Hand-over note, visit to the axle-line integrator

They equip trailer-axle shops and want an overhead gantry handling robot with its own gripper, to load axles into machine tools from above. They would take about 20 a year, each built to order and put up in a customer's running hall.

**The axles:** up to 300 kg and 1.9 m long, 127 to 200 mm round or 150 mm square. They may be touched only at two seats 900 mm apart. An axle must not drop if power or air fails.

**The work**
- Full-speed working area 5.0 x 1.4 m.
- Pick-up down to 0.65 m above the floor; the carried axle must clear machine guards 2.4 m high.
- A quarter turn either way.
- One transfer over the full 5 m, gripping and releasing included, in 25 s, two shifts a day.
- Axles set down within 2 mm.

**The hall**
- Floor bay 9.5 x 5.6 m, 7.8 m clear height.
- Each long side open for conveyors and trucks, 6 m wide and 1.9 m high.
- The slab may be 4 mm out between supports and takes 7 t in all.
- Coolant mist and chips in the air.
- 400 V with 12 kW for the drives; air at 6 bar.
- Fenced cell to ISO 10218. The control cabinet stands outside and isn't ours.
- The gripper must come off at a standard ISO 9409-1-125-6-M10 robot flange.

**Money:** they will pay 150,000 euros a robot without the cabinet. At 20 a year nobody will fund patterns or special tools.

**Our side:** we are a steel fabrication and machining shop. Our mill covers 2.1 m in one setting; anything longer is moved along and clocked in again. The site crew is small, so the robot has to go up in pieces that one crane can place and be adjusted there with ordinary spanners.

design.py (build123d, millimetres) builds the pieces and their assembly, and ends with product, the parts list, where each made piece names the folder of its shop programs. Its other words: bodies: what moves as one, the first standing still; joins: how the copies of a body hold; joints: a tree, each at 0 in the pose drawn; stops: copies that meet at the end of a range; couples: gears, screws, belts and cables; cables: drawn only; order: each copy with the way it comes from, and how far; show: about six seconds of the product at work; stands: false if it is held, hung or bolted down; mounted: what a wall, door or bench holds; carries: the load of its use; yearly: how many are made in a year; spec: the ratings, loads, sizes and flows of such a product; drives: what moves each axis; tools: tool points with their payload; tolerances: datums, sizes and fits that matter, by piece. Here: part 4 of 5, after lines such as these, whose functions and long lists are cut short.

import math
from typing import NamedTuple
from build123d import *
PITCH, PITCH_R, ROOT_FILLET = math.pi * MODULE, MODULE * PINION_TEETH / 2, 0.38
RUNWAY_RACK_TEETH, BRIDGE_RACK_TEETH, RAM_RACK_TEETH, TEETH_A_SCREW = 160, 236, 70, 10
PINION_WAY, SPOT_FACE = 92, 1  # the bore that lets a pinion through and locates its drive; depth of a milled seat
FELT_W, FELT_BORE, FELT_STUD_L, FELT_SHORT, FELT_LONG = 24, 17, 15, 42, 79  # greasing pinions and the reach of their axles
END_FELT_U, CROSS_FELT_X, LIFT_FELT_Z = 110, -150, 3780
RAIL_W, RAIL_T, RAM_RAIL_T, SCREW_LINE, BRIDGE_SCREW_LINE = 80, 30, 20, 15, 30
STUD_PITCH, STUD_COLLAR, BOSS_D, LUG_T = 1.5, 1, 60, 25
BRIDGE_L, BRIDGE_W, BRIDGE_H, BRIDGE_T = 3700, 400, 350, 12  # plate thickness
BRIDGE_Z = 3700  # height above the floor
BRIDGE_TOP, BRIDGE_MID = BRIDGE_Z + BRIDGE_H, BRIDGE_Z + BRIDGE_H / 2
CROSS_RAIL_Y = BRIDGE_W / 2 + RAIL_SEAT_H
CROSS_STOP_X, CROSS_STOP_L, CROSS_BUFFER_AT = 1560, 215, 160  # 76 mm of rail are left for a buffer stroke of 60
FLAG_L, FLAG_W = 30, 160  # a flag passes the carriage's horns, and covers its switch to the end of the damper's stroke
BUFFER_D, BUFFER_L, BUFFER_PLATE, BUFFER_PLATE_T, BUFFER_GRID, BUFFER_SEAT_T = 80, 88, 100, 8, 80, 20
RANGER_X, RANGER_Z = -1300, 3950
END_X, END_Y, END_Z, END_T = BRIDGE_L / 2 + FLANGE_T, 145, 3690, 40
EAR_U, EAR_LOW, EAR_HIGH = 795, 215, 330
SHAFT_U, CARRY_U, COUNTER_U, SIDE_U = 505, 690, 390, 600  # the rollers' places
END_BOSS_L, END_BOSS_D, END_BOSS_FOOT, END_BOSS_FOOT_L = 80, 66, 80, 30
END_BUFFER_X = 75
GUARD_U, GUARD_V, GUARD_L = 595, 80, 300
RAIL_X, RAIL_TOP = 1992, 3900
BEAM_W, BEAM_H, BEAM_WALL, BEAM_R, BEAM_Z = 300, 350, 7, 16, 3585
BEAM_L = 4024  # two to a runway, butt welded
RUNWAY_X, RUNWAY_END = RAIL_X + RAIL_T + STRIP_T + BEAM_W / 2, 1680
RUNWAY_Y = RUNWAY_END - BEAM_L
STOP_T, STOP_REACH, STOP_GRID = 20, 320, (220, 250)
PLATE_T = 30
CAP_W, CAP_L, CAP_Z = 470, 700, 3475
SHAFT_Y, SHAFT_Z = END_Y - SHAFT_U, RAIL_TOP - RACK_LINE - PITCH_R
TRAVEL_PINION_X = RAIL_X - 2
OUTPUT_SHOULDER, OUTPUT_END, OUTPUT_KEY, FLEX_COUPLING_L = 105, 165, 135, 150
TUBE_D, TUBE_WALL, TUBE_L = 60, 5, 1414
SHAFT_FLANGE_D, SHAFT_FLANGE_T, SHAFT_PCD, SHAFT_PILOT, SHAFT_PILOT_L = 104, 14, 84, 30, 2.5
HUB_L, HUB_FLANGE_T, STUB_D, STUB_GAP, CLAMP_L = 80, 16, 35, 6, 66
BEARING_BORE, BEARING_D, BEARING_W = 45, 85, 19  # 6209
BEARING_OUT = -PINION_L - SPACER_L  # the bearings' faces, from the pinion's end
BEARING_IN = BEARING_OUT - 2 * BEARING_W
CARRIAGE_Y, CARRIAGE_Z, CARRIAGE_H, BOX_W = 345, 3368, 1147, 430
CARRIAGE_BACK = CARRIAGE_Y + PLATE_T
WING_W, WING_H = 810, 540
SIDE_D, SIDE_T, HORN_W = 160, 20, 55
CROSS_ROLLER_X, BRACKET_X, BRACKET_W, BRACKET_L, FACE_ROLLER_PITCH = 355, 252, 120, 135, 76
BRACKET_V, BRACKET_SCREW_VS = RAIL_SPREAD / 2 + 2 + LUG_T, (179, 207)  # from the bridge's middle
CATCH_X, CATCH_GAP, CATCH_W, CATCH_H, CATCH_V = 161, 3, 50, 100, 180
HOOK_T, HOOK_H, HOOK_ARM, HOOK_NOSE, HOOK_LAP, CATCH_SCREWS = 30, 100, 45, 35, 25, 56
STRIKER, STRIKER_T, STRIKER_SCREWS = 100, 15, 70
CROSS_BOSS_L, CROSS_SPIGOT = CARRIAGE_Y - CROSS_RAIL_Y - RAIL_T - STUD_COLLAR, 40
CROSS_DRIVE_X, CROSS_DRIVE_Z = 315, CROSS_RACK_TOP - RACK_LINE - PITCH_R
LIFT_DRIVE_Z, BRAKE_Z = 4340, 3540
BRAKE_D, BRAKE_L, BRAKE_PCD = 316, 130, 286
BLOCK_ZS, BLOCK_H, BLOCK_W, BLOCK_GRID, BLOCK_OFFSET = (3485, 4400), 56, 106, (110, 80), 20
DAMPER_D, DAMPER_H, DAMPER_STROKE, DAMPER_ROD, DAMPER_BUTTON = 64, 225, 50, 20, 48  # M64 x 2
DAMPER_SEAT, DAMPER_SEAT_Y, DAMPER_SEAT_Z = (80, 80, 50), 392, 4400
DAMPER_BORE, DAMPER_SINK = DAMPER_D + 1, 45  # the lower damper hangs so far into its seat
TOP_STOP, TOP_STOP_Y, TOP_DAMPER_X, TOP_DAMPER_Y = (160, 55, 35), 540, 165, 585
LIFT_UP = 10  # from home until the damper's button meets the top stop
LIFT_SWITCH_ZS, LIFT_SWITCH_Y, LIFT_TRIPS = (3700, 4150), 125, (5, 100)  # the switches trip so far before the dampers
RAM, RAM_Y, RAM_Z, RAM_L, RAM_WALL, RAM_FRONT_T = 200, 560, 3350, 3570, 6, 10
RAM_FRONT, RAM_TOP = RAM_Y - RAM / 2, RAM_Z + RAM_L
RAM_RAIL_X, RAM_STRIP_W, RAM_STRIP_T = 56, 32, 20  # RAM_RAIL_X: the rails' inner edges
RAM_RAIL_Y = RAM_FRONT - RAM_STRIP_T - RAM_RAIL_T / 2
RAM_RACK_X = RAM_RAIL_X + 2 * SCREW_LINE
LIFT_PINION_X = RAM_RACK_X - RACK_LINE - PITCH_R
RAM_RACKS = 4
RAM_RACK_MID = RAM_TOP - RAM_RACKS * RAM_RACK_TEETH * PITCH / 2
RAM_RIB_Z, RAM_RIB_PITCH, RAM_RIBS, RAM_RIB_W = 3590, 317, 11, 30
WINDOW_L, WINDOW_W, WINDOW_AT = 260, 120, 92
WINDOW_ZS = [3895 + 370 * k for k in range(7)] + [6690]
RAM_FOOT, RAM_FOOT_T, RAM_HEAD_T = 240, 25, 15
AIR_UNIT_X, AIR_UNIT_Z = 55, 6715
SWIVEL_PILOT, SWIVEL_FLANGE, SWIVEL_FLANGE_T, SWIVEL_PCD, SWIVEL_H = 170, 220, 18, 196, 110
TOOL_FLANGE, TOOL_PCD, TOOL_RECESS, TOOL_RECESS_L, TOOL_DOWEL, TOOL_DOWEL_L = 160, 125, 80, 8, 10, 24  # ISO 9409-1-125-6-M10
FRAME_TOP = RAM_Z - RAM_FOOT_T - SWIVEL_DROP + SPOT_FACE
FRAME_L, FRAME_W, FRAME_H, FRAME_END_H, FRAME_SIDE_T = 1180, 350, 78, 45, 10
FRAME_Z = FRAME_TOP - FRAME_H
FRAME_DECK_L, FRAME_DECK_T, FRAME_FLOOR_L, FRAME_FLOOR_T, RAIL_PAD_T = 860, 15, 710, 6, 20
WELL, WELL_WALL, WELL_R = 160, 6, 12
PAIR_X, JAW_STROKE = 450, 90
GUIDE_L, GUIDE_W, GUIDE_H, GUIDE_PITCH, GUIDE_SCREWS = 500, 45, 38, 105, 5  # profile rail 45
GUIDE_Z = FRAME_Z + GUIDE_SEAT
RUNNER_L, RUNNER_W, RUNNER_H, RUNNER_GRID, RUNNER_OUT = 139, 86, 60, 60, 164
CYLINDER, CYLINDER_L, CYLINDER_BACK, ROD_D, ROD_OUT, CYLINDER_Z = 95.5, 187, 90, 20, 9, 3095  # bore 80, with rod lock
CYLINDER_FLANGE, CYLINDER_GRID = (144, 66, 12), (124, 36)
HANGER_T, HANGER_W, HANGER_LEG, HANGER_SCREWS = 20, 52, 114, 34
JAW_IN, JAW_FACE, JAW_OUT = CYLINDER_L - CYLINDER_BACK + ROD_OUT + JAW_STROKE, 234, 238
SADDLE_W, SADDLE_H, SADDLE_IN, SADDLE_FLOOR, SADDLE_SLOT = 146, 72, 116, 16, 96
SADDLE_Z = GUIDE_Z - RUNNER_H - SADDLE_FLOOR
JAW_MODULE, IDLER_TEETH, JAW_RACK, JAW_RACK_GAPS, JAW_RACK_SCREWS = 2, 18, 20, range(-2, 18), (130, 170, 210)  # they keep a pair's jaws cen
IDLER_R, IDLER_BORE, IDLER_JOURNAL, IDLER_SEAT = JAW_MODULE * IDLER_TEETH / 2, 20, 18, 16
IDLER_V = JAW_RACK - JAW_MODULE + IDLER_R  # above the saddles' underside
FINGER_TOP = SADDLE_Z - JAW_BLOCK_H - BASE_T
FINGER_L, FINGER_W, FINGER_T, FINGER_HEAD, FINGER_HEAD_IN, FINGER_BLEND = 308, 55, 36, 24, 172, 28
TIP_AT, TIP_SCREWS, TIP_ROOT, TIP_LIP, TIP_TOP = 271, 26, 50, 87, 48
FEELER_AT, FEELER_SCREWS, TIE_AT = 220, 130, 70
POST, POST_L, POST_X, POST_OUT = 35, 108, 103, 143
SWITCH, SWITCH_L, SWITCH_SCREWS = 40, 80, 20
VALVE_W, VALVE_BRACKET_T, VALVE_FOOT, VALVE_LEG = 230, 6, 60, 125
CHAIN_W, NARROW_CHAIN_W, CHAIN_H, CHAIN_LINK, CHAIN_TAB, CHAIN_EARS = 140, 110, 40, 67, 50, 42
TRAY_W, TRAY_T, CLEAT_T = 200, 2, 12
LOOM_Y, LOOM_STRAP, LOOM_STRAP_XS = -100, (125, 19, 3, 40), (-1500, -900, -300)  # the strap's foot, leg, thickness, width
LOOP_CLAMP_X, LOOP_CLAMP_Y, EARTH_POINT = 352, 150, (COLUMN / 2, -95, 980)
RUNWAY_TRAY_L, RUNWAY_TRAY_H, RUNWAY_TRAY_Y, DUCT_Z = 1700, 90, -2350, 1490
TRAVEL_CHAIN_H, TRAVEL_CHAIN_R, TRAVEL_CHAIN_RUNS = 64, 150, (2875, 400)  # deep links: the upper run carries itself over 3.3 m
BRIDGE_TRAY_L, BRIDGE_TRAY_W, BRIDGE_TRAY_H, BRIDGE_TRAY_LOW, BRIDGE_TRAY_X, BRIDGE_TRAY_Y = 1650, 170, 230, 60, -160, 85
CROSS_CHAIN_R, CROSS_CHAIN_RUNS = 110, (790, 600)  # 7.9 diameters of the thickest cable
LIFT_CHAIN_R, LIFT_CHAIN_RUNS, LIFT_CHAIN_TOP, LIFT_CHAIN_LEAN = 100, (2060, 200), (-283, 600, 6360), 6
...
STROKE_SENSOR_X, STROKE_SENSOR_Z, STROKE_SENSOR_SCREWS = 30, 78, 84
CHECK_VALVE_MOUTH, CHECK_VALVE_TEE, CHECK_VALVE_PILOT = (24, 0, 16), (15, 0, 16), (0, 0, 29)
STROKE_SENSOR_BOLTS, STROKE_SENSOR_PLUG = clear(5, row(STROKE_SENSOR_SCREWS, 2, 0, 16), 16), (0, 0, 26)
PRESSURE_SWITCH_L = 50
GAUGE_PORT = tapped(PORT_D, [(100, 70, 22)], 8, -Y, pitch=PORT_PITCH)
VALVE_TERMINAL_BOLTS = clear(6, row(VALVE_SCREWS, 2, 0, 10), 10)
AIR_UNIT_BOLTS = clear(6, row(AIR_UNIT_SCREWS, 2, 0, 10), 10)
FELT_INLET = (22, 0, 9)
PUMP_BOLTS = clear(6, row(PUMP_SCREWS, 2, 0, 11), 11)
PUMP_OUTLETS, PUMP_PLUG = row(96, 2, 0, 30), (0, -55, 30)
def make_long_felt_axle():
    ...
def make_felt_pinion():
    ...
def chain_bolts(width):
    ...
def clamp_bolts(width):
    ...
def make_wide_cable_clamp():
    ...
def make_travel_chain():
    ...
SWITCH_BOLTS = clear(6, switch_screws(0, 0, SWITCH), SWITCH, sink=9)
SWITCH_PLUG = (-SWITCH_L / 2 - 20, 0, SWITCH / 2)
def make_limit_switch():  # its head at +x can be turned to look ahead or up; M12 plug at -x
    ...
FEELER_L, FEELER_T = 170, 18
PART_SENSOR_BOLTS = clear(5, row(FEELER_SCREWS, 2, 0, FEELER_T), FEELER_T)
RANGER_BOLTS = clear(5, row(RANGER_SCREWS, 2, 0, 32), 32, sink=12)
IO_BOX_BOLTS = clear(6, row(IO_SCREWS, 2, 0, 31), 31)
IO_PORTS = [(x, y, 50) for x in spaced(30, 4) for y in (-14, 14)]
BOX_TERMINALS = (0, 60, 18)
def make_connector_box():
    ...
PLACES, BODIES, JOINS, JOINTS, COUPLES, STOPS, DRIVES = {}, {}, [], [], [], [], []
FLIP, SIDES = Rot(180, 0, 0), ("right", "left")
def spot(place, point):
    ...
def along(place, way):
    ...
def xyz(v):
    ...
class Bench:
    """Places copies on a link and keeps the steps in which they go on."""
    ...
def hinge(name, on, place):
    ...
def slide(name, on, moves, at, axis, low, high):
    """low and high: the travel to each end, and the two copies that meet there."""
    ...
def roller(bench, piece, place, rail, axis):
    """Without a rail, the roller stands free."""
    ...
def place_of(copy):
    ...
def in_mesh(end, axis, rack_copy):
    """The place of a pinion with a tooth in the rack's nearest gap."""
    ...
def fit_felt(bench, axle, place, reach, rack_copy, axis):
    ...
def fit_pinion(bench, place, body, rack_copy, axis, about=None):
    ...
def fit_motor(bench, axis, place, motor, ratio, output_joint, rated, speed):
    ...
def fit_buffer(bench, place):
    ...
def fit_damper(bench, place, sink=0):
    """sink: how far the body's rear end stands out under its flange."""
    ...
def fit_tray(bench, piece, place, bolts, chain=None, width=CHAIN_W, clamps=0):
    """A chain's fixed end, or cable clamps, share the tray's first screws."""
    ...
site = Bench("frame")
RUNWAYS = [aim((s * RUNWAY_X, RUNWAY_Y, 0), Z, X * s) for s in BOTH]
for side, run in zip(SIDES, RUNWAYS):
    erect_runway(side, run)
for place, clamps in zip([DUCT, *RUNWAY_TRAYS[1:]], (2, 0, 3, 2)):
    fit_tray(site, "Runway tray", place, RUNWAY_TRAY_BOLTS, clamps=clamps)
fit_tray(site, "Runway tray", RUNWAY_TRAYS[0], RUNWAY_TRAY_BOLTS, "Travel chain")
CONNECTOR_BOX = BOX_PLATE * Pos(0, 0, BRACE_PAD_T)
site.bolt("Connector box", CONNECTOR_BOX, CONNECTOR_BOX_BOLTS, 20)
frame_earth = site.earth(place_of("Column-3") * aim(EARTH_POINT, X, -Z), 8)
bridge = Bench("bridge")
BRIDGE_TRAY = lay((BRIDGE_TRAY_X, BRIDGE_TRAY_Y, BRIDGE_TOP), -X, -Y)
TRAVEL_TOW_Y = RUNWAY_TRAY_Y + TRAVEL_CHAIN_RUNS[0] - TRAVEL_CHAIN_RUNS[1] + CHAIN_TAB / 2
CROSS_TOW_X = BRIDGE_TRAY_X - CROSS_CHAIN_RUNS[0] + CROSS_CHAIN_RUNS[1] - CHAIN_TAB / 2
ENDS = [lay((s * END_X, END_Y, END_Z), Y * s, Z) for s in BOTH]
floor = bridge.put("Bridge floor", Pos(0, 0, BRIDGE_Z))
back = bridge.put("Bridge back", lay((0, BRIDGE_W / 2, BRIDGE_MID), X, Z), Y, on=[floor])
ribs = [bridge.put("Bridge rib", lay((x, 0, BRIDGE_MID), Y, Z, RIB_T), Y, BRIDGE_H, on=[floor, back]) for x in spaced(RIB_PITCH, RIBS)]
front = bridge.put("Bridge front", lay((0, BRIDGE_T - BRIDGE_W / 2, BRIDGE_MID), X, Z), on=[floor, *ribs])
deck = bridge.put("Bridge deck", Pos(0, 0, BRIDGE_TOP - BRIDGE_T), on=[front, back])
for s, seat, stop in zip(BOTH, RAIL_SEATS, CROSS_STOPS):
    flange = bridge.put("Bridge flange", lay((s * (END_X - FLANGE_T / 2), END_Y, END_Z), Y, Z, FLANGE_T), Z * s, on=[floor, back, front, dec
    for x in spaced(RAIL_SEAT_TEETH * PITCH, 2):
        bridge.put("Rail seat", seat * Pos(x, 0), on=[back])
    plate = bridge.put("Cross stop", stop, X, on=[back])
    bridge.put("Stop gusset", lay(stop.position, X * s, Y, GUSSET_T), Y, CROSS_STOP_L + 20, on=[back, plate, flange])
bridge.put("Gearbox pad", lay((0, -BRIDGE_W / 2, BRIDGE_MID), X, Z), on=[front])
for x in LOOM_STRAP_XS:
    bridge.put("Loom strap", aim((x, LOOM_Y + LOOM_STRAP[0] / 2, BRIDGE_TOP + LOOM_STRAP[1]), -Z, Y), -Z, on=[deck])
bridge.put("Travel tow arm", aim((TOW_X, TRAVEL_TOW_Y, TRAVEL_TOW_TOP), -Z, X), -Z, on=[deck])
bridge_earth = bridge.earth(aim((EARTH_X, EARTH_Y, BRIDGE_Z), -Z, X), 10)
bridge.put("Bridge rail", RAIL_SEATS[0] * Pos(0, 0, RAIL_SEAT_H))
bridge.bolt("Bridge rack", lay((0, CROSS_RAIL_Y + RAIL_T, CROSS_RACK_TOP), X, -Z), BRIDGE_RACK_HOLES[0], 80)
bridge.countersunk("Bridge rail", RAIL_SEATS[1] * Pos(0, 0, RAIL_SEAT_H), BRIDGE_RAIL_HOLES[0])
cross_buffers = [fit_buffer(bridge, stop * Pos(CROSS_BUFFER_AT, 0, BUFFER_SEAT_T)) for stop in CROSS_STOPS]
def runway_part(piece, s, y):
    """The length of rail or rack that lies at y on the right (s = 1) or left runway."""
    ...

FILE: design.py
def fit_end_carriage(side, s, end):
    shop = Bench("bridge")
    plate = shop.put("End plate", end)
    bosses = [end * Pos(u, v, END_T) for u, v in END_ROLLERS]
    bars = [end * lay((e * SIDE_U, GUIDE_V - LUG_T, END_T), Z, X) for e in BOTH]
    seats = [end * aim((e * EAR_U, EAR_V, 0), X * e, Z) for e in BOTH]
    for piece, places, way in (("End boss", bosses, Z), ("Guide lug", [bar * Pos(0, 0, LUG_T) for bar in bars], X), ("Buffer seat", seats, Z)):
        for place in places:
            shop.put(piece, place, way, on=[plate])
    for boss in bosses:
        rail = runway_part("Runway rail", s, boss.position.Y) if boss.position.Z > RAIL_TOP else None
        roller(shop, "Setting roller", boss * Pos(0, 0, END_BOSS_L), rail, "travel")  # the upper ones set the pinion's mesh and share the weight
        shop.put("Hole plug", boss * Pos(0, 0, -END_T) * FLIP, travel=15, on=[plate], how="press")
    for bar in bars:
        shop.bolt("Guide bar", bar, GUIDE_BAR_HOLES[0], 45, -Z)
        for p in GUIDE_BAR_HOLES[1].at:
            roller(shop, "Side roller", bar * Pos(p), runway_part("Runway rail", s, bar.position.Y), "travel")
    felt = end * aim((END_FELT_U, SHAFT_V, END_T), Z, Y)
    fit_felt(shop, "Long felt axle", felt, FELT_LONG, runway_part("Runway rack", s, felt.position.Y), "travel")
    buffers = [fit_buffer(shop, seat * Pos(END_BUFFER_X, 0, BUFFER_SEAT_T)) for seat in seats]
    if side == "right":
        for e in BOTH:
            shop.bolt("Limit switch", end * aim((-e * END_SWITCH_U, EAR_V, 0), -Z, X * -e), SWITCH_BOLTS, 40)
    shop.bolt("Bore cover", end * Pos(s * SHAFT_U, SHAFT_V, SPOT_FACE) * FLIP, BORE_COVER_BOLTS, 20)
    guard, = PINION_GUARD_HOLES
    shop.bolt("Pinion guard", end * lay((-s * GUARD_U, GUARD_V, END_T), -X, -Y), guard._replace(at=[p for p in guard.at if p[0] * s < 0]), 16)
    bridge.mount(side + " end carriage", shop, X * s, 60)
    bridge.screw(end, END_PLATE_HOLES[0], 60)
    for u, v, _ in end_dowels(0).at:
        bridge.put("Dowel", end * Pos(u, v, -15), on=[plate], how="press")
    return buffers


def fit_cartridge(side, s, end):
    shop, shaft = Bench("travel shaft"), "travel shaft"
    rack_copy = runway_part("Runway rack", s, SHAFT_Y)
    pinion, housing = in_mesh((s * TRAVEL_PINION_X, SHAFT_Y, SHAFT_Z), X * s, rack_copy), end * Pos(-s * SHAFT_U, SHAFT_V, SPOT_FACE)
    stub = shop.put("Stub shaft", pinion)
    for z in (BEARING_IN, BEARING_IN + BEARING_W):
        inner, outer = shop.unit([("Bearing inner", pinion * Pos(0, 0, z)), ("Bearing outer", pinion * Pos(0, 0, z), "bridge")], X * s, 130)
        JOINS.append([inner, stub, "press"])
    shell, = shop.unit([("Bearing housing", housing, "bridge")], X * -s, 150)
    clip, = shop.unit([("Circlip", pinion * Pos(0, 0, BEARING_OUT), "bridge")], X * s, 90)
    JOINS.append([clip, shell, "snap"])  # closed with pliers, it springs into its groove
    shop.put("Pinion spacer", pinion * Pos(0, 0, BEARING_OUT), travel=90)
    fit_pinion(shop, pinion, shaft, rack_copy, "travel", X)
    bridge.mount(side + " pinion cartridge", shop, X * -s, 150)
    bridge.screw(housing, *BEARING_HOUSING_HOLES, 25)
    return pinion * Pos(0, 0, -TRAVEL_PINION_X), stub


def fit_travel_stops(s):
    """Bolts a stop plate to each runway, at the rear (s = 1) or front end, and gives the right runway's."""
    plates = []
    for run, end in zip(RUNWAYS, (s, -s)):
        shop, y = Bench("frame"), end * (BEAM_L + 1.5 * STOP_T)
        bench = shop if run is RUNWAYS[0] else site
        plates.append(bench.put("Stop plate", run * lay((0, y, BEAM_Z), X, Z, STOP_T), Z * -end))
        if bench is shop:  # the travel limit switches look ahead at these flags, and are set to trip 450 mm from them
            shop.put("Switch flag", run * lay((-STOP_REACH - FLAG_W / 2, y, END_Z + EAR_V - FLAG_L / 2), Z, -X, RAM_STRIP_T), Y, on=plates)
            site.mount(f"{'rear' if s > 0 else 'front'} travel stop", shop, Y * end, 60)
        site.screw(run * lay((0, end * (BEAM_L + STOP_T), BEAM_Z), X * -end, Z), *STOP_PLATE_HOLES, 40)
    return plates[0]


travel_buffers = [fit_end_carriage(*end) for end in zip(SIDES, BOTH, ENDS)]
front_stop = fit_travel_stops(-1)
site.mount("bridge", bridge, Y, 2600)  # rolled onto the rails from their rear end; the drive line is fitted aloft
rear_stop = fit_travel_stops(1)  # wedges hold the bridge's upper rollers until the drive line is fitted
bridge.steps = site.steps
cartridges = [fit_cartridge(*end) for end in zip(SIDES, BOTH, ENDS)]
TRAVEL_GEARBOX = lay((0, SHAFT_Y, SHAFT_Z), Y, Z)
TRAVEL_MOTOR_AT = Pos(0, SHAFT_Y, SHAFT_Z + TRAVEL_GEAR.top)
bridge.unit([("Travel gearbox", TRAVEL_GEARBOX), ("Travel output", cartridges[0][0], "travel shaft"), ("Travel input", Pos(0, SHAFT_Y, SHAFT_Z), "travel rotor")], -Y, 60)
bridge.screw(TRAVEL_GEARBOX, TRAVEL_GEARBOX_BOLTS, 160)
hinge("travel shaft", "bridge", TRAVEL_GEARBOX)
fit_motor(bridge, "travel", TRAVEL_MOTOR_AT, TRAVEL_MOTOR, TRAVEL_RATIO, "travel shaft", 2600, 1000)  # 9.55 N m x 12 x 0.92 / 40 mm


def fit_shaft(side, line, stub):
    fitter = Bench("travel shaft")
    fitter.steps = bridge.steps
    start = OUTPUT_SHOULDER + FLEX_COUPLING_L
    end = start + 2 * SHAFT_FLANGE_T + TUBE_L
    fitter.put("Key", line * Pos(0, 0, OUTPUT_KEY), X, 10)
    flex = fitter.put("Flex coupling", line * Pos(0, 0, OUTPUT_SHOULDER), Z, 80)
    clamp = fitter.put("Clamp coupling", line * Pos(0, 0, end + HUB_L + STUB_GAP / 2), -Z, 60, [stub], "clamp")  # keyless, to square the bridge
    fitter.put("Flange hub", line * Pos(0, 0, end), -Z, 60, [clamp], "clamp")
    shop, flanges = Bench("travel shaft"), [line * Pos(0, 0, start), line * Pos(0, 0, end) * FLIP]
    tube = shop.put("Shaft tube", line * Pos(0, 0, start + SHAFT_FLANGE_T))
    for flange in flanges:
        shop.put("Shaft flange", flange, -Z, on=[tube])
    shift = along(line, -Z) * (SHAFT_PILOT_L + 0.3)
    fitter.mount(side + " shaft", shop, -Y, 200, path=[xyz(shift), xyz(Y * -200)], aside={flex: xyz(shift * 2)})
    for flange in flanges:
        for p in SHAFT_FLANGE_HOLES[0].at:
            fitter.screw(flange, SHAFT_FLANGE_HOLES[0]._replace(at=[p]), 30)


for side, (line, stub) in zip(SIDES, cartridges):
    fit_shaft(side, line, stub)
fit_tray(bridge, "Bridge tray", BRIDGE_TRAY, BRIDGE_TRAY_BOLTS, "Cross chain", NARROW_CHAIN_W)
for s in BOTH:
    bridge.bolt("Limit switch", aim((s * CROSS_SWITCH_X, BRIDGE_W / 2, BRIDGE_MID), Y, X * -s), SWITCH_BOLTS, 40)
bridge.bolt("Grease pump", Pos(BRIDGE_PUMP_X, BRIDGE_PUMP_Y, BRIDGE_TOP), PUMP_BOLTS, 20)
bridge.bolt("IO box", Pos(BRIDGE_IO_X, 0, BRIDGE_TOP), IO_BOX_BOLTS, 40)
RANGER_AT = aim((RANGER_X, -BRIDGE_W / 2, RANGER_Z), -Y, -X)
bridge.bolt("Ranger bracket", RANGER_AT, RANGER_BRACKET_HOLES[0], 14)
bridge.bolt("Ranger", RANGER_AT * aim((0, 0, RANGER_REACH), X, -Y), RANGER_BOLTS, 25)

TRAVEL_FREE = BEAM_L + STOP_T - EAR_U - BUFFER_SEAT_T - BUFFER_L
rear_buffer, front_buffer = travel_buffers[0]
slide("travel", "frame", "bridge", (RAIL_X, END_Y, RAIL_TOP), Y,
      (RUNWAY_Y - END_Y - TRAVEL_FREE, front_buffer, front_stop), (RUNWAY_Y - END_Y + TRAVEL_FREE, rear_buffer, rear_stop))

# ---- Carriage
carriage = Bench("carriage")
CARRIAGE = lay((0, CARRIAGE_BACK, CARRIAGE_Z), X, Z)
plate = carriage.put("Carriage plate", CARRIAGE)
for s in BOTH:
    wall = carriage.put("Carriage side", lay((s * (BOX_W - SIDE_T) / 2, CARRIAGE_BACK, CARRIAGE_Z), Y, Z, SIDE_T), X, on=[plate])
    for z in (CARRIAGE_Z, CARRIAGE_Z + CARRIAGE_H - SIDE_T):
        carriage.put("Carriage horn", lay((s * (BOX_W / 2 - SIDE_T - HORN_W / 2), CARRIAGE_BACK, z), Y, -X), X, on=[plate, wall])
for p in BOSS_SEATS.at:
    carriage.put("Carriage boss", CARRIAGE * Pos(p), on=[plate])
for p in row(2 * CROSS_ROLLER_X, 2, WING_V - ROLLER_V, PLATE_T):
    carriage.put("Setting boss", CARRIAGE * Pos(p), on=[plate])
TOP_STOP_AT = aim((BOX_W / 2 - SIDE_T - TOP_STOP[1] / 2, TOP_STOP_Y, RAM_Z + LIFT_UP + DAMPER_H), Z, Y)
DAMPER_SEAT_AT = Pos(0, DAMPER_SEAT_Y, DAMPER_SEAT_Z)
top_stop = carriage.put("Top stop", TOP_STOP_AT, Y, on=["Carriage side-1"])
carriage.put("Damper seat", DAMPER_SEAT_AT, Y, on=[plate])
carriage.put("Cross tow arm", aim((CROSS_TOW_X, CROSS_TOW_Y, CROSS_TOW_TOP), -Z, Y), -Z, on=[plate])
carriage.put("Anchor arm", lay((ANCHOR_ARM_X, CARRIAGE_BACK + ANCHOR_ARM_L, ANCHOR_ARM_Z), Y, Z), X, on=[plate])
for k, (piece, bosses) in enumerate((("Track roller", "Carriage boss"), ("Setting roller", "Setting boss"))):
    for boss in PLACES[bosses]:
        roller(carriage, piece, boss * Pos(0, 0, CROSS_BOSS_L), f"Bridge rail-{k + 1}", "cross")
down_damper = fit_damper(carriage, DAMPER_SEAT_AT * Pos(0, 0, DAMPER_SEAT[2]), DAMPER_SINK)
for s in BOTH:
    carriage.put("Catch block", CARRIAGE * aim((s * CATCH_X, WING_V - CATCH_V, PLATE_T), Z, Y))
carriage.screw(CARRIAGE, CATCH_BOLTS, 50)
carriage.put("Lead grommet", CARRIAGE * Pos(*LEAD_HOLE.at))
strikers = [carriage.bolt("Striker plate", aim((s * WING_W / 2, CARRIAGE_Y + PLATE_T / 2, BRIDGE_MID), X * s, Z), *STRIKER_PLATE_HOLES, 20) for s in BOTH]
carriage.bolt("IO box", aim((CARRIAGE_IO_X, CARRIAGE_BACK, BRIDGE_MID), Y, Z), IO_BOX_BOLTS, 40)
fit_felt(carriage, "Short felt axle", aim((CROSS_FELT_X, CARRIAGE_Y, CROSS_DRIVE_Z), -Y, -Z), FELT_SHORT, "Bridge rack-1", "cross")
site.mount("carriage", carriage, Y, 150)

site.body = "carriage"
for k, (x, s, _) in enumerate(grid(2 * BRACKET_X, 2, 0)):
    shop, place = Bench("carriage"), aim((x, CARRIAGE_Y, BRIDGE_MID + s * BRACKET_V), Z * -s, -Y)
    shop.put("Roller bracket", place)
    for p in ROLLER_BRACKET_HOLES[0].at:
        roller(shop, "Face roller", place * Pos(p), f"Bridge rail-{1 if s > 0 else 2}", "cross")
    site.mount(f"roller bracket {k + 1}", shop, Z * s, 50)
site.screw(CARRIAGE, BRACKET_BOLTS, 60)
for s in BOTH:
    site.put("Catch hook", lay((s * CATCH_X, CARRIAGE_Y, BRIDGE_MID + HOOK_V), -Y, Z, HOOK_T), Y)
site.screw(CARRIAGE, HOOK_BOLTS, 50)
for z, way in zip(LIFT_SWITCH_ZS, (-Z, Z)):
    site.bolt("Limit switch", aim((SIDE_T - BOX_W / 2, CARRIAGE_BACK + LIFT_SWITCH_Y, z), X, way), SWITCH_BOLTS, 40)
site.bolt("Grease pump", aim((-BOX_W / 2, CARRIAGE_BACK + CARRIAGE_PUMP_Y, CARRIAGE_PUMP_Z), -X, -Z), PUMP_BOLTS, 20)
CROSS_FREE = CROSS_STOP_X - BUFFER_L - WING_W / 2 - STRIKER_T
slide("cross", "bridge", "carriage", (0, CROSS_RAIL_Y, BRIDGE_MID), X, (-CROSS_FREE, strikers[1], cross_buffers[1]), (CROSS_FREE, strikers[0], cross_buffers[0]))


def fit_rack_drive(axis, gearbox, plugs, gear, reach, bolts, length, rack_copy, ratio, rated, speed):
    shop, name, body = Bench("carriage"), axis.capitalize(), axis + " pinion"
    pinion = in_mesh(spot(gearbox, (0, 0, gear.face + reach)), along(gearbox, Z), rack_copy)
    motor = aim(spot(gearbox, (0, gear.top, 0)), Z, plugs)
    shop.unit([(name + " gearbox", gearbox), (name + " output", pinion, body), (name + " input", Pos(gearbox.position), axis + " rotor")], Z, 0)
    hinge(body, "carriage", pinion)
    fit_pinion(shop, pinion, body, rack_copy, axis)
    fit_motor(shop, axis, motor, gear.motor, ratio, body, rated, speed)
    site.mount(axis + " drive", shop, along(gearbox, -Z), reach + 6)
    site.screw(gearbox, bolts, length)


fit_rack_drive("cross", lay((CROSS_DRIVE_X, CROSS_SEAT_Y + CROSS_GEAR.face, CROSS_DRIVE_Z), X, Z), Y, CROSS_GEAR, CROSS_REACH,
               CROSS_GEARBOX_BOLTS, 35, "Bridge rack-1", CROSS_RATIO, 1700, 1000)  # 6.4 N m x 12 x 0.92 / 40 mm

# ---- Ram and swivel
ram = Bench("ram")
SWIVEL = Pos(0, RAM_Y, RAM_Z - RAM_FOOT_T)
SWIVEL_MOTOR_AT = SWIVEL * Pos(0, 0, SWIVEL_H)
LIFT_CHAIN = Pos(LIFT_CHAIN_TOP) * Rot(LIFT_CHAIN_LEAN, 0, 0) * aim((0, 0, 0), Y, -Z)
LIFT_DOWN = RAM_TOP - DAMPER_SEAT_Z - DAMPER_SEAT[2] + DAMPER_SINK - DAMPER_H
STRIPS = [lay((s * RAM_RAIL_X, RAM_FRONT, RAM_RACK_MID), Z * -s, X * s) for s in BOTH]
back = ram.put("Ram back", aim((0, RAM_FRONT + RAM, RAM_Z), -Y, Z))
sides = [ram.put("Ram side", lay((s * (RAM - RAM_WALL) / 2, RAM_FRONT + RAM, RAM_Z), Z, -Y, RAM_WALL), Z * s, on=[back]) for s in BOTH]
face = ram.put("Ram front", aim((0, RAM_FRONT + RAM_FRONT_T, RAM_Z), -Y, Z), on=sides)
for strip in STRIPS:
    for x in spaced(RAM_STRIP_TEETH * PITCH, 2):
        ram.put("Ram strip", strip * Pos(x, 0), on=[face])
for k in range(RAM_RIBS):
    ram.put("Ram rib", lay((0, RAM_FRONT, RAM_RIB_Z + k * RAM_RIB_PITCH), X, Z), on=[face])
ram_foot = ram.put("Ram foot", SWIVEL, -Z, on=[back, face, *sides])
head = ram.put("Ram head", Pos(0, RAM_Y, RAM_TOP), on=[back, face, *sides])
for x in spaced(HEAD_GUSSETS, 2):
    ram.put("Head gusset", lay((x, RAM_FRONT, RAM_TOP), -Y, -Z, HEAD_GUSSET_T), X, on=[head, face])
FLAG_AHEAD = (SWITCH + FLAG_W) / 2  # from a switch to the flag that just reaches its head
for z in (LIFT_SWITCH_ZS[0] - FLAG_AHEAD - LIFT_UP + LIFT_TRIPS[0], LIFT_SWITCH_ZS[1] + FLAG_AHEAD + LIFT_DOWN - LIFT_TRIPS[1]):
    ram.put("Switch flag", lay((-RAM / 2, CARRIAGE_BACK + LIFT_SWITCH_Y - 4, z), -X, Z, RAM_STRIP_T), X, on=sides[1:])
ram.put("Chain bracket", LIFT_CHAIN * lay((-CHAIN_TAB, LIFT_CHAIN_TOP[0] - CHAIN_BRACKET_X, 0), Y, X), X, on=sides[1:])
ram.put("Ram rail", STRIPS[0] * Pos(0, 0, RAM_STRIP_T))
for z in spaced(RAM_RACK_TEETH * PITCH, RAM_RACKS, RAM_RACK_MID):
    ram.bolt("Ram rack", lay((RAM_RACK_X, RAM_RAIL_Y - RAM_RAIL_T / 2, z), Z, -X), RAM_RACK_HOLES[0], 65)
ram.countersunk("Ram rail", STRIPS[1] * Pos(0, 0, RAM_STRIP_T), RAM_RAIL_HOLES[0])

for k in (1, 2):
    ram.pin("Rack pin", f"Ram strip-{k}", RAM_STRIP_HOLES[1], ["Ram rail", "Ram rack"], RAM_STRIP_T)
    ram.pin("Rail pin", f"Ram strip-{k + 2}", RAM_STRIP_HOLES[1], ["Ram rail"], RAM_STRIP_T)
for z in (WINDOW_ZS[0], WINDOW_ZS[-1]):
    ram.put("Window grommet", place_of(sides[1]) * Pos(z - RAM_Z, WINDOW_AT, RAM_WALL / 2), -Z, 20)
AIR_UNIT = aim((AIR_UNIT_X, RAM_FRONT + RAM, AIR_UNIT_Z), Y, Z)
ram.bolt("Air unit", AIR_UNIT, AIR_UNIT_BOLTS, 16)
ram.put("Swivel dowel", SWIVEL * Pos(*CASE_DOWEL, -DOWEL_OUT), -Z, on=[ram_foot], how="press")
up_damper = fit_damper(ram, SWIVEL * Pos(*TOP_DAMPER_AT, RAM_FOOT_T))
swivel = Bench("ram")
swivel.unit([("Swivel case", SWIVEL), ("Swivel output", SWIVEL, "gripper"), ("Swivel input", SWIVEL, "swivel rotor")], Z, 0)
fit_motor(swivel, "swivel", SWIVEL_MOTOR_AT, SWIVEL_MOTOR, SWIVEL_RATIO, "swivel", 690, 30)  # 7.2 N m x 121 x 0.8
ram.mount("swivel", swivel, -Z, 420)
ram.screw(SWIVEL, SWIVEL_CASE_BOLTS, 30)
fit_felt(site, "Short felt axle", aim((LIFT_PINION_X, CARRIAGE_BACK, LIFT_FELT_Z), Y, -X), FELT_SHORT, "Ram rack-1", "lift")
brake = Bench("carriage")  # goes on before the ram, to hold it until the lift drive is in
BRAKE = lay((LIFT_PINION_X, LIFT_SEAT_Y, BRAKE_Z), -X, Z)
BRAKE_PINION = in_mesh(spot(BRAKE, (0, 0, LIFT_REACH)), Y, "Ram rack-1")
brake.unit([("Safety brake", BRAKE), ("Brake shaft", BRAKE_PINION, "brake pinion")], Z, 0)
hinge("brake pinion", "carriage", BRAKE_PINION)
fit_pinion(brake, BRAKE_PINION, "brake pinion", "Ram rack-1", "lift")
site.mount("safety brake", brake, -Y, LIFT_REACH + 6)
site.screw(BRAKE, SAFETY_BRAKE_BOLTS, 140)
site.mount("ram", ram, Y, 200)
for z in BLOCK_ZS:
    for s in BOTH:
        site.bolt("Roller block", aim((s * BOX_W / 2, RAM_RAIL_Y, z), X * s, Y), ROLLER_BLOCK_BOLTS, 25, travel=110)
slide("lift", "carriage", "ram", (0, RAM_RAIL_Y, BRIDGE_MID), Z, (-LIFT_DOWN, head, down_damper), (LIFT_UP, up_damper, top_stop))
JOINTS.append({"name": "swivel", "type": "hinge", "on": "ram", "moves": "gripper", "at": xyz(SWIVEL.position), "axis": xyz(Z), "range": [-90, 90]})

fit_rack_drive("lift", lay((LIFT_PINION_X, LIFT_SEAT_Y - LIFT_GEAR.face, LIFT_DRIVE_Z), -X, Z), -X, LIFT_GEAR, LIFT_REACH,
               LIFT_GEARBOX_BOLTS, 40, "Ram rack-2", LIFT_RATIO, 10000, 500)  # 17.5 N m x 25 x 0.92 / 40 mm
site.body = "ram"
site.bolt("Lift chain", LIFT_CHAIN, chain_bolts(NARROW_CHAIN_W), 10, -X)
site.bolt("Narrow cable clamp", LIFT_CHAIN * Pos(-CHAIN_TAB / 2, 0), clamp_bolts(NARROW_CHAIN_W), 40)

# ---- Gripper
gripper = Bench("gripper")
GRIPPER = Pos(0, RAM_Y)
PAIRS = [GRIPPER * aim((s * PAIR_X, 0, 0), Z, X * s) for s in BOTH]
VALVE_BRACKET_AT = PAIRS[0] * aim((VALVE_HEEL, 0, FRAME_Z + RAIL_PAD_T + VALVE_BRACKET_T), -Z, X)
VALVE_TERMINAL = VALVE_BRACKET_AT * lay((0, 0, VALVE_DROP), -Y, -Z)
top = gripper.put("Frame deck", GRIPPER * Pos(0, 0, FRAME_TOP - FRAME_DECK_T))
well = gripper.put("Frame well", GRIPPER * Pos(0, 0, FRAME_Z + FRAME_FLOOR_T), -Z, on=[top])
walls = [gripper.put("Frame side", GRIPPER * lay((0, s * (FRAME_W - FRAME_SIDE_T) / 2, FRAME_Z), X, Z, FRAME_SIDE_T), Z * -s, on=[top]) for s in BOTH]
bottom = gripper.put("Frame floor", GRIPPER * Pos(0, 0, FRAME_Z), -Z, on=[well, *walls])
for pair in PAIRS:
    gripper.put("Rail pad", pair * Pos(0, 0, FRAME_Z), -Z, on=[bottom, *walls])
TOOL_FACE = GRIPPER * Pos(0, 0, FRAME_TOP - SPOT_FACE)
gripper.put("Centring ring", TOOL_FACE, on=[top], how="press")
gripper.put("Swivel dowel", TOOL_FACE * Pos(*TOOL_DOWEL_AT, DOWEL_OUT - TOOL_DOWEL_L), on=[top], how="press")


def fit_finger(name, jaw, inboard):
    """Gives the finger's saddle and rack, and the plate at its rail's end."""
    fitter = Bench(name)
    fitter.steps = gripper.steps
    shop = Bench(name)
    shop.put("Jaw runner", jaw * aim((RUNNER_OUT, 0, GUIDE_Z), -Z, X))
    saddle = shop.bolt("Jaw saddle", jaw * Pos(0, 0, SADDLE_Z), JAW_SADDLE_HOLES[0], 20, -Z, SADDLE_H)
    fitter.mount(name + " slide", shop, along(jaw, X), 200)
    s = round(along(jaw, Y).dot(inboard))
    rack_copy = fitter.bolt("Jaw rack", jaw * lay((0, s * SADDLE_W / 2, SADDLE_Z + IDLER_V + s * IDLER_V), X, Z * -s), *JAW_RACK_HOLES, 35, travel=30)
    fitter.put("Jaw block", jaw * Pos(0, 0, SADDLE_Z), X)
    shop, base, finger = Bench(name), jaw * Pos(0, 0, FINGER_TOP), jaw * lay((0, 0, FINGER_TOP), X, Z, FINGER_W)
    shank = shop.put("Finger", finger)
    shop.bolt("Finger base", base, FINGER_BASE_HOLES[1], 30)
    sensed, middle = name.startswith("left"), Pos(spot(jaw, (JAW_OUT - FINGER_T / 2, 0, FINGER_TOP)))
    if sensed:
        shop.bolt("Part sensor", middle * aim((FINGER_W / 2, 0, -FEELER_AT), X, Z), PART_SENSOR_BOLTS, 25)
    shop.bolt("Finger tip", finger * Pos(FINGER_IN, -TIP_AT), *FINGER_TIP_HOLES, 60, -X)
    fitter.mount(name, shop, -Z, 60)
    fitter.screw(base, FINGER_BASE_HOLES[0], 110)
    if sensed:
        tie = fitter.put("Cable tie", middle * Pos(0, 0, -TIE_AT), on=[shank], how="tie")
        fitter.steps[-1] = {"put": [tie], "in_place": "tied"}
    if "front" in name:
        fitter.bolt("Rod bush", jaw * aim((JAW_FACE, 0, CYLINDER_Z), X), ROD_BUSH_BOLT, 60)
    end_plate = gripper.bolt("Jaw face", jaw * lay((JAW_FACE, 0, FRAME_Z), Y, Z), *JAW_FACE_HOLES, 20)
    return saddle, rack_copy, end_plate


def fit_pair(side, pair):
    """One cylinder pulls the front finger shut; two racks and an idler bring the rear one in by as much."""
    inboard, middle, wheel_body = along(pair, -X), Pos(pair.position), side + " idler"
    gripper.bolt("Jaw rail", pair * aim((0, 0, GUIDE_Z), -Z, Y), JAW_RAIL_BOLTS, 35)
    cheeks = [middle * lay(inboard * s * CYLINDER_GRID[0] / 2 + Z * FRAME_Z, Y, Z, HANGER_T) for s in BOTH]
    axle = middle * aim(inboard * (CYLINDER_GRID[0] + HANGER_T) / 2 + Z * (SADDLE_Z + IDLER_V), inboard, Z)
    shop, wheel = Bench("gripper"), Bench(wheel_body)
    hanger = shop.put("Cylinder hanger", cheeks[0])
    idler = wheel.put("Jaw idler", axle * Pos(0, 0, IDLER_PLAY))
    wheel.put("Idler bush", axle * Pos(0, 0, IDLER_PLAY), on=[idler], how="press")
    shop.mount(wheel_body, wheel, inboard, 10)
    shop.put("Idler pin", axle, on=[hanger], how="press")
    gripper.mount(side + " hanger", shop, -Z, 60)
    gripper.put("Cylinder hanger", cheeks[1], -Y)
    for cheek in cheeks:
        gripper.screw(cheek, CYLINDER_HANGER_HOLES[0], 130)
    hinge(wheel_body, "gripper", axle * Pos(0, 0, JAW_RACK / 2))

    front, rear = side + " front finger", side + " rear finger"
    barrel = middle * aim((0, CYLINDER_BACK, CYLINDER_Z), -Y, X)
    parts = gripper.unit([("Cylinder", barrel), ("Piston rod", barrel * Pos(0, 0, JAW_STROKE), front)], -Z, 110)
    gripper.screw(barrel, CYLINDER_BOLTS, 20)
    for piece, p in zip(("Check valve", "Check valve", "Air elbow"), CYLINDER_PORTS.at):
        gripper.put(piece, barrel * aim(p, -Y, -inboard), travel=15)
    gripper.bolt("Stroke sensor", barrel * aim((inboard.X * STROKE_SENSOR_X, -CYLINDER / 2, STROKE_SENSOR_Z), -Y, Z), STROKE_SENSOR_BOLTS, 25)
    DRIVES.append({"joint": front, "by": parts, "rated": 2720, "peak": 2830, "speed": 50})  # at 6 bar: 1360 N on each finger

    turn = -math.degrees(1 / IDLER_R)  # of the idler, for each mm that a finger shuts
    for name, out in ((front, -Y), (rear, Y)):
        jaw = middle * aim((0, 0, 0), Z, out)
        saddle, rack_copy, end_plate = fit_finger(name, jaw, inboard)
        slide(name, "gripper", name, spot(jaw, (RUNNER_OUT, 0, GUIDE_Z - GUIDE_H)), -out, (0, saddle, end_plate), (JAW_STROKE, saddle, hanger))
        COUPLES.append({"follows": wheel_body, "drive": front, "ratio": turn, "between": [idler, rack_copy]} if name == front else
                       {"follows": rear, "drive": wheel_body, "ratio": 1 / turn, "between": [rack_copy, idler]})


for side, pair in zip(SIDES, PAIRS):
    fit_pair(side, pair)
for s in BOTH:
    post = PAIRS[0] * Pos(POST_X, s * POST_OUT, FRAME_Z - POST_L)
    gripper.bolt("Sensor post", post, clear(8, [(0, 0, POST_L + RAIL_PAD_T)], RAIL_PAD_T), 35, -Z)
    gripper.bolt("Jaw sensor", post * aim((0, 0, 0), -Z, -X), SWITCH_BOLTS, 40)
gripper.bolt("Valve bracket", VALVE_BRACKET_AT, VALVE_BRACKET_HOLES[0], 16, -Z)
gripper.bolt("Valve terminal", VALVE_TERMINAL, VALVE_TERMINAL_BOLTS, 16)
gripper.put("Pressure switch", VALVE_TERMINAL * aim(GAUGE_PORT.at[0], Y), travel=15)
gripper.bolt("Narrow cable clamp", GRIPPER * aim((LOOP_CLAMP_X, LOOP_CLAMP_Y, FRAME_TOP), Z, Y), clamp_bolts(NARROW_CHAIN_W), 45)
site.mount("gripper", gripper, -Z, 60)
site.body = "gripper"
site.screw(GRIPPER * Pos(0, 0, FRAME_TOP - FRAME_DECK_T), FRAME_DECK_HOLES[0], 30)


# ======================================================================== Cables and hoses

CABLES = []
DARK, PALE, AMBER, BLUE, NYLON = "black rubber", "#b9b4a8 plastic", "#e8601c plastic", "#2a3f66 plastic", "#d8d2b8 plastic"
LEAD_D, HOSE_D, GREASE_D = 5, 6, 4
_ = None  # in a corner: as at the corner before


def cable(d, finish, *way):
    """way: the name of a link, then the corners that lie on it, and so on. A corner's fourth item is its radius."""
    corners = []
    for item in way:
        if isinstance(item, str):
            body = item
        else:
            item = tuple(item)
            point = Vector(*[tuple(corners[-1][1])[k] if c is None else c for k, c in enumerate(item[:3])])
            corners.append((body, point, item[3] if item[3:] else 3.3 * d))
    runs = [(b[1] - a[1]).normalized() for a, b in zip(corners, corners[1:])]
    through = []
    for (body, point, r), before, after in zip(corners, runs[:1] + runs, runs + runs[-1:]):
        reach = r * math.tan(math.radians(before.get_angle(after)) / 2)
        for at, heading in ((point - before * reach, before), (point + after * reach, after)):
            if not through or (at - Vector(through[-1][1])).length > 1:
                through.append([body, xyz(at), xyz(heading)])
    CABLES.append({"d": d, "finish": finish, "through": through})


def port(copy, point, way, length):
    """The last two corners of a line that ends at a plug or fitting, which looks along way."""
    return [spot(place_of(copy), Vector(point) + way * length), spot(place_of(copy), point)]


def io_port(box, k, height=35):
    return port(f"IO box-{box}", IO_PORTS[k], Z, height)


def motor_plug(axis, motor, k, length, at_rear=False):
    return port(f"{axis} stator-1", motor_plugs(motor, at_rear)[k], Z if at_rear else -Z, length)


def switch_plug(copy, length=25):
    return port(copy, SWITCH_PLUG, -X, length)[::-1]


# The lines lie side by side in this order, with these diameters.
LINES = {"cross encoder": 7, "cross power": 12, "lift encoder": 7, "lift power": 14, "swivel power": 12, "swivel encoder": 7, "air": 8, "brake": 7, "bus": 9,
         "travel encoder": 7, "travel power": 12}
LOOM_W = sum(LINES.values()) + len(LINES)
LANES = {name: LOOM_W / 2 - sum(list(LINES.values())[:k]) - k - (d + 1) / 2 for k, (name, d) in enumerate(LINES.items())}
LOOM_Z, DECK_Z, TRAY_FRONT = BRIDGE_TOP + 8, BRIDGE_TOP + 4, BRIDGE_TRAY_Y - BRIDGE_TRAY_W / 2
TRAVEL_LOW, CROSS_LOW = (top + TRAY_T + CHAIN_H / 2 for top in (BEAM_Z + BEAM_H + CLEAT_T, BRIDGE_TOP))
CROSS_HIGH, CROSS_LANE = CROSS_LOW + 2 * CROSS_CHAIN_R, BRIDGE_TRAY_Y + (LINES["travel encoder"] + LINES["travel power"]) / 2 + 1
ARM_FACE, RAM_ENTRY_Z = ANCHOR_ARM_X - 7, WINDOW_ZS[-1] + 100


def to_bridge(name):
    """From the connector box up the column, along the left runway, through the travel chain and onto the bridge's deck."""
    s, r = LANES[name], TRAVEL_CHAIN_R + (TRAVEL_CHAIN_H - CHAIN_H) / 2
    bend = RUNWAY_TRAY_Y + CHAIN_TAB + TRAVEL_CHAIN_RUNS[0] + r
    return ["frame", spot(CONNECTOR_BOX, BOX_TERMINALS) - Y * s, (_, _, CAP_Z - 220), (-RUNWAY_X - CAP_W / 2 - 20, _, CAP_Z - 40), (_, _, TRAVEL_LOW),
            (s - RUNWAY_X, _, _), (_, bend, _, r), (_, _, TRAVEL_LOW + 2 * r, r),
            "bridge", (_, TRAVEL_TOW_Y, _), (_, LOOM_Y + s, _), (-END_X - END_T, _, _), (-CROSS_STOP_X, _, LOOM_Z)]


def to_carriage(name):
    """Back into the bridge's tray, through the cross chain and toward the carriage."""
    s, r = LANES[name], CROSS_CHAIN_R
    bend = BRIDGE_TRAY_X - CHAIN_TAB - CROSS_CHAIN_RUNS[0] - r
    return [(BRIDGE_TRAY_X + 110 - s, CROSS_LANE - s, CROSS_LOW), (bend, _, _, r), (_, _, CROSS_HIGH, r), "carriage", (CROSS_TOW_X, _, _), (CROSS_TOW_X + 100 + s, _, _)]


def to_ram(s):
    """Over the left wing, tied along the anchor arm's outer face, clear of the ram, then through the lift chain and past its bracket."""
    r, near, far = LIFT_CHAIN_R, CHAIN_H / 2, CHAIN_H / 2 + 2 * LIFT_CHAIN_R
    bend = CHAIN_TAB + LIFT_CHAIN_RUNS[0] + r
    entry = spot(LIFT_CHAIN, (bend - 500, s, far))
    return [(ARM_FACE, 480, CROSS_HIGH + s), (_, 660, _), (_, entry.Y - s, 4510), (_, _, entry.Z + s), spot(LIFT_CHAIN, (bend - 500 - s, s, far)),
            "ram", (*spot(LIFT_CHAIN, (bend, s, far)), r), (*spot(LIFT_CHAIN, (bend, s, near)), r), (*spot(LIFT_CHAIN, (-170, s, near)), 200)]


def trunk(name):
    return [*to_bridge(name), (BRIDGE_TRAY_X + 110 - LANES[name], _, _), *to_carriage(name)]


# Motors: a power and an encoder cable each
for k, kind in enumerate(("power", "encoder")):
    side = 12 * k
    rise, end = motor_plug("Travel", TRAVEL_MOTOR, k, 60)
    cable(LINES["travel " + kind], DARK, *to_bridge("travel " + kind), (end.X + side, _, _), (_, end.Y, _), rise, end)
    rise, end = motor_plug("Cross", CROSS_MOTOR, k, 60)
    cable(LINES["cross " + kind], DARK, *trunk("cross " + kind), (_, 170, _), (_, 240, 4170), (_, CARRIAGE_Y - 40 - side, _), (BOX_W / 2 + 10 + side, _, _),
          (_, end.Y + 5 * side, _), (_, _, rise.Z - 5 * side), *[(end.X, _, _)] * k, (end.X, end.Y, _), end)
    rise, end = motor_plug("Lift", LIFT_MOTOR, k, 70)
    cable(LINES["lift " + kind], DARK, *trunk("lift " + kind), (_, end.Y, _), (_, _, CARRIAGE_Z + CARRIAGE_H), rise, end)
    rise, end = motor_plug("Swivel", SWIVEL_MOTOR, k, 200, True)
    cable(LINES["swivel " + kind], DARK, *trunk("swivel " + kind), (_, CARRIAGE_BACK + 30, _), *to_ram(21 - 14 * k),
          (-RAM / 2 - 60, RAM_Y + side, RAM_ENTRY_Z), (0, _, _), rise, end)

# Fieldbus and air. Both leave the ram by its lowest window and reach the gripper in a loop that lets it swivel.
TERMINAL_TOP, TERMINAL_LOW, LOOP_REACH = 95, -55, 365


def to_gripper(s):
    return [(_, _, WINDOW_ZS[0] + 60), (-RAM_FOOT / 2 - 20 - s, _, WINDOW_ZS[0] - 60), (_, _, FRAME_TOP + CHAIN_H / 2), (_, RAM_Y + LOOP_REACH + s, _, 190),
            "gripper", (LOOP_CLAMP_X + s, _, _, 190), (_, RAM_Y + 55 + s, _), *port("Valve terminal-1", (55 + s, TERMINAL_TOP, 34), Y, 38)]


cable(LINES["bus"], DARK, *to_bridge("bus"), (BRIDGE_IO_X - 45, _, _), *io_port(1, 0, 60))
cable(LINES["bus"], DARK, "bridge", *io_port(1, 1, 60)[::-1], *to_carriage("bus"), (_, CARRIAGE_BACK + 110, _), *io_port(2, 6, 60))
cable(LINES["bus"], DARK, "carriage", *io_port(2, 7, 40)[::-1], (-340, 440, 4060), *to_ram(-7), (-RAM / 2 - 60, RAM_Y + 24, RAM_ENTRY_Z), (-60, _, _), *to_gripper(12))
cable(LINES["air"], DARK, *trunk("air"), (_, CARRIAGE_BACK + 30, _), *to_ram(-21), *port("Air unit-1", (0, -35, 70), -Y, 150))
cable(LINES["air"], DARK, "ram", *port("Air unit-1", (0, -35, 30), -Y, 160)[::-1], (_, RAM_Y + 40, _), (-60, _, _), *to_gripper(0))

# Earth of the frame; the moving links are earthed by their motors' power cables
cable(6, "#7d9a2c plastic", "frame", spot(place_of(frame_earth), LUG_END), (_, _, BOX_Z - 245), *port("Connector box-1", (EARTH_POINT[1], -150, 25), -Y, 45))

# Bridge: limit switches, distance sensor, grease pump, earth strap
cable(LEAD_D, DARK, "bridge", *switch_plug("Limit switch-1", 60), (BRIDGE_L / 2 - 10, -BRIDGE_W / 2 - 40, DECK_Z), (_, -60, _), (BRIDGE_IO_X + 130, _, _), *io_port(1, 6))
cable(LEAD_D, DARK, "bridge", *switch_plug("Limit switch-2", 60), (BRIDGE_L / 2 - 10, 450, DECK_Z), (_, 150, _), (BRIDGE_IO_X - 15, _, _), *io_port(1, 3))
for copy, k, s in (("Limit switch-3", 7, 1), ("Limit switch-4", 5, -1)):  # round the ends of the rail seats and of the tray
    cable(LEAD_D, DARK, "bridge", *switch_plug(copy, CROSS_TRIP - 20), (_, _, DECK_Z + 4), (s * (BRIDGE_L / 2 - 10), _, _), (_, TRAY_FRONT - 8, DECK_Z),
          (BRIDGE_IO_X + s * 130, _, _), (_, _, BRIDGE_TOP + 85), *io_port(1, k))
cable(LEAD_D, AMBER, "bridge", *port("Ranger-1", (60, 0, 16), X, 64)[::-1], (_, -BRIDGE_W / 2 + 40, _), (BRIDGE_IO_X - 15, _, _), *io_port(1, 2))
cable(LEAD_D, DARK, "bridge", *port("Grease pump-1", PUMP_PLUG, -Y, 115)[::-1], (BRIDGE_IO_X + 15, _, _), *io_port(1, 4))
for k, s in enumerate(BOTH):
    rise, end = port(f"Long felt axle-{k + 1}", FELT_INLET, X, 240)
    round_tray = [(0, _, _), (BRIDGE_TRAY_X + 20, TRAY_FRONT - 16, _)] if s < 0 else []
    cable(GREASE_D, NYLON, "bridge", *port("Grease pump-1", PUMP_OUTLETS[1 - k], X * s, 30)[::-1], (BRIDGE_PUMP_X + s * 180, 175, DECK_Z), *round_tray, (s * 1800, _, _),
          (s * (BRIDGE_L / 2 - 5), _, rise.Z), rise, end)
cable(6, PALE, "bridge", (-65, -BRIDGE_W / 2 - 60, SHAFT_Z - TRAVEL_GEAR_LOW), (-80, _, BRIDGE_Z - 65, 60), (-150, 0, BRIDGE_Z - 35, 200),
      *port(bridge_earth, LUG_END, -X, 45))

# Carriage: limit switches, safety brake and its monitor, grease pump
for copy, k in (("Limit switch-5", 1), ("Limit switch-6", 5)):
    rise, end = io_port(2, k, 125)
    cable(LEAD_D, DARK, "carriage", *switch_plug(copy, 60), (_, rise.Y, _), (-BOX_W / 2 - 20, _, _), rise, end)
cable(LEAD_D, DARK, "carriage", *port("Grease pump-2", PUMP_PLUG, -Y, 30)[::-1], *io_port(2, 0, 115))
BRAKE_RIM = [spot(BRAKE, (*polar(BRAKE_D / 2 + 8, a), 12 - BRAKE_L)) for a in (-110, -97, -70, -43, -16, 11, 38, 51)]
cable(6, PALE, "carriage", *[(*p, BRAKE_D / 2 - 10) for p in BRAKE_RIM])
cable(6, PALE, "carriage", BRAKE_RIM[-1] + Y * 12, (-150, _, _), (-200, _, LEAD_HOLE_Z + 4), (LEAD_HOLE_X - 5, _, _), (_, CARRIAGE_BACK + 25, _), (-330, _, 3740),
      (-360, CARRIAGE_BACK + 85, 3860), *io_port(2, 2))
cable(LINES["brake"], DARK, *trunk("brake"), (_, CARRIAGE_BACK + 150, _), (-360, _, 4060), (_, _, 3800), (_, CARRIAGE_BACK + 34, LEAD_HOLE_Z - 5),
      (LEAD_HOLE_X, _, _), (_, BRAKE_RIM[-1].Y + 20, _), (-200, _, _), (-150, _, BRAKE_RIM[-1].Z), BRAKE_RIM[-1] + Y * 20)
cable(GREASE_D, NYLON, "carriage", *port("Grease pump-2", PUMP_OUTLETS[0], -X, LIFT_FELT_Z - CARRIAGE_PUMP_Z + PUMP_OUTLETS[0][0])[::-1],
      (_, CARRIAGE_BACK + GREASE_HOLE_Y, _), (-150, _, _), *port("Short felt axle-2", FELT_INLET, X, 60))

cable(GREASE_D, NYLON, "carriage", *port("Grease pump-2", PUMP_OUTLETS[1], X, 35)[::-1], (LEAD_HOLE_X + 5, CARRIAGE_BACK + 18, _), (_, _, LEAD_HOLE_Z + 4),
      (_, CARRIAGE_Y - 18, _), (-316, _, LEAD_HOLE_Z + 25), (_, CARRIAGE_Y - 9, 3780), *port("Short felt axle-1", FELT_INLET, X, 100))

# Gripper: three hoses and a lead to each cylinder, those to the left pair through the frame; sensor leads
for piece, d, finish, mouth, way, length in (("Check valve", HOSE_D, BLUE, CHECK_VALVE_MOUTH, X, 60), ("Air elbow", HOSE_D, BLUE, CHECK_VALVE_MOUTH, X, 60),
                                             ("Stroke sensor", LEAD_D, DARK, STROKE_SENSOR_PLUG, Z, 20)):
    for k, place in enumerate(PLACES[piece]):
        y = place.position.Y - RAM_Y
        rise, end = port(f"{piece}-{k + 1}", mouth, way, length)
        if place.position.X > 0:
            run = port("Valve terminal-1", (y / 2, TERMINAL_LOW, 17), -Y, 30)[::-1]
        else:
            lane = RAM_Y + math.copysign(WELL / 2 + 10, y) + y / 3
            run = [*port("Valve terminal-1", (y / 2, TERMINAL_TOP - 16, 0), -Z, 50)[::-1], (PAIR_X, lane, _), (-PAIR_X, _, _), (-FRAME_L / 2 - 14, end.Y, _)]
        cable(d, finish, "gripper", *run, (_, end.Y, rise.Z), rise, end)
for k, valve in enumerate(PLACES["Check valve"]):  # each check valve is opened by the air to its cylinder's other end
    other = PLACES["Check valve"][k + 1 - 2 * (k % 2)]
    across = (other.position - valve.position).normalized()
    pilot, tee = spot(valve, CHECK_VALVE_PILOT) + across * 4, spot(other, CHECK_VALVE_TEE) - across * 6
    passing = (pilot + tee) / 2 + along(valve, X + Z) * (3 - 6 * (k % 2))
    cable(4, BLUE, "gripper", pilot, pilot + across * 12, passing, tee - across * 12, tee)
for k, s in enumerate(BOTH):
    cable(LEAD_D, DARK, "gripper", *switch_plug(f"Jaw sensor-{k + 1}", 20), (_, _, FRAME_Z - 75), *port("Valve terminal-1", (s * 85, -30, 18), X * s, 20))
    rise, end = port(f"Part sensor-{k + 1}", (FEELER_L / 2, 0, FEELER_T / 2), X, 95)
    out = math.copysign(1, end.Y - RAM_Y)
    cable(6, PALE, f"left {'rear' if out > 0 else 'front'} finger", end, (*rise, 60), "gripper", (-335, RAM_Y + out * 205, FRAME_Z - 130, 100),
          (-338, RAM_Y + out * (FRAME_W / 2 + 8), FRAME_Z), (-360, _, FRAME_TOP + 12), (_, RAM_Y + out * 122, FRAME_TOP + 4), (FRAME_DECK_L / 2, _, _),
          *port("Valve terminal-1", (out * 20, TERMINAL_TOP, 34), Y, 36))
cable(LEAD_D, DARK, "gripper", *port("Pressure switch-1", (0, 0, PRESSURE_SWITCH_L), Z, 20)[::-1], spot(VALVE_TERMINAL, (100, 140, 70)), *port("Valve terminal-1", (60, 60, 44), Z, 26))


# ======================================================================== Assembly and product

def copies(piece, shape):
    return [place * shape for place in PLACES[piece]]


if __name__ == "__main__":
    assembly = Compound(children=[
        *copies("Column foot", make_column_foot()),  # Column foot
        *copies("Column", make_column()),  # Column
        *copies("Column cap", make_column_cap()),  # Column cap
        *copies("Column gusset", make_column_gusset()),  # Column gusset
        *copies("Brace pad", make_brace_pad()),  # Brace pad
        *copies("Seat lug", make_seat_lug()),  # Seat lug
        *copies("Jack screw", make_jack_screw()),  # Jack screw
        *copies("Jack nut", make_jack_nut()),  # Jack nut
        *copies("Runway beam", make_runway_beam()),  # Runway beam
        *copies("Beam end", make_beam_end()),  # Beam end
        *copies("Runway strip", make_runway_strip()),  # Runway strip
        *copies("Runway seat", make_runway_seat()),  # Runway seat
        *copies("Runway rail", make_runway_rail()),  # Runway rail
        *copies("Runway rack", make_runway_rack()),  # Runway rack
        *copies("Rack pin", make_rack_pin()),  # Rack pin
        *copies("Push screw", make_push_screw()),  # Push screw
        *copies("Jack washer", make_jack_washer()),  # Jack washer
        *copies("Brace", make_brace()),  # Brace
        *copies("Brace flange", make_brace_flange()),  # Brace flange
        *copies("Brace washer", make_brace_washer()),  # Brace washer
        *copies("Box plate", make_box_plate()),  # Box plate
        *copies("Tray cleat", make_tray_cleat()),  # Tray cleat
        *copies("Runway tray", make_runway_tray()),  # Runway tray
        *copies("Wide cable clamp", make_wide_cable_clamp()),  # Wide cable clamp
        *copies("Travel chain", make_travel_chain()),  # Travel chain
        *copies("Connector box", make_connector_box()),  # Connector box
        *copies("Earth lug", make_earth_lug()),  # Earth lug
        *copies("Lock washer", make_lock_washer()),  # Lock washer
        *copies("Bridge floor", make_bridge_floor()),  # Bridge floor
        *copies("Bridge back", make_bridge_back()),  # Bridge back
        *copies("Bridge rib", make_bridge_rib()),  # Bridge rib
        *copies("Bridge front", make_bridge_front()),  # Bridge front
        *copies("Bridge deck", make_bridge_deck()),  # Bridge deck
        *copies("Bridge flange", make_bridge_flange()),  # Bridge flange
        *copies("Rail seat", make_rail_seat()),  # Rail seat
        *copies("Cross stop", make_cross_stop()),  # Cross stop
        *copies("Stop gusset", make_stop_gusset()),  # Stop gusset
        *copies("Gearbox pad", make_gearbox_pad()),  # Gearbox pad
        *copies("Loom strap", make_loom_strap()),  # Loom strap
        *copies("Travel tow arm", make_travel_tow_arm()),  # Travel tow arm
        *copies("Bridge rail", make_bridge_rail()),  # Bridge rail
        *copies("Bridge rack", make_bridge_rack()),  # Bridge rack
        *copies("Bridge rail screw", make_bridge_rail_screw()),  # Bridge rail screw
        *copies("Buffer plate", make_buffer_plate()),  # Buffer plate
        *copies("Buffer", make_buffer()),  # Buffer
        *copies("End plate", make_end_plate()),  # End plate
        *copies("End boss", make_end_boss()),  # End boss
        *copies("Guide lug", make_guide_lug()),  # Guide lug
        *copies("Buffer seat", make_buffer_seat()),  # Buffer seat
        *copies("Setting roller stud", make_setting_roller_stud()),  # Setting roller stud
        *copies("Setting roller", make_setting_roller()),  # Setting roller
        *copies("Big nut", make_big_nut()),  # Big nut
        *copies("Hole plug", make_hole_plug()),  # Hole plug
        *copies("Guide bar", make_guide_bar()),  # Guide bar
        *copies("Side roller stud", make_side_roller_stud()),  # Side roller stud
        *copies("Side roller", make_side_roller()),  # Side roller
        *copies("Stud nut", make_stud_nut()),  # Stud nut
        *copies("Long felt axle", make_long_felt_axle()),  # Long felt axle
        *copies("Felt pinion", make_felt_pinion()),  # Felt pinion
        *copies("Limit switch", make_limit_switch()),  # Limit switch
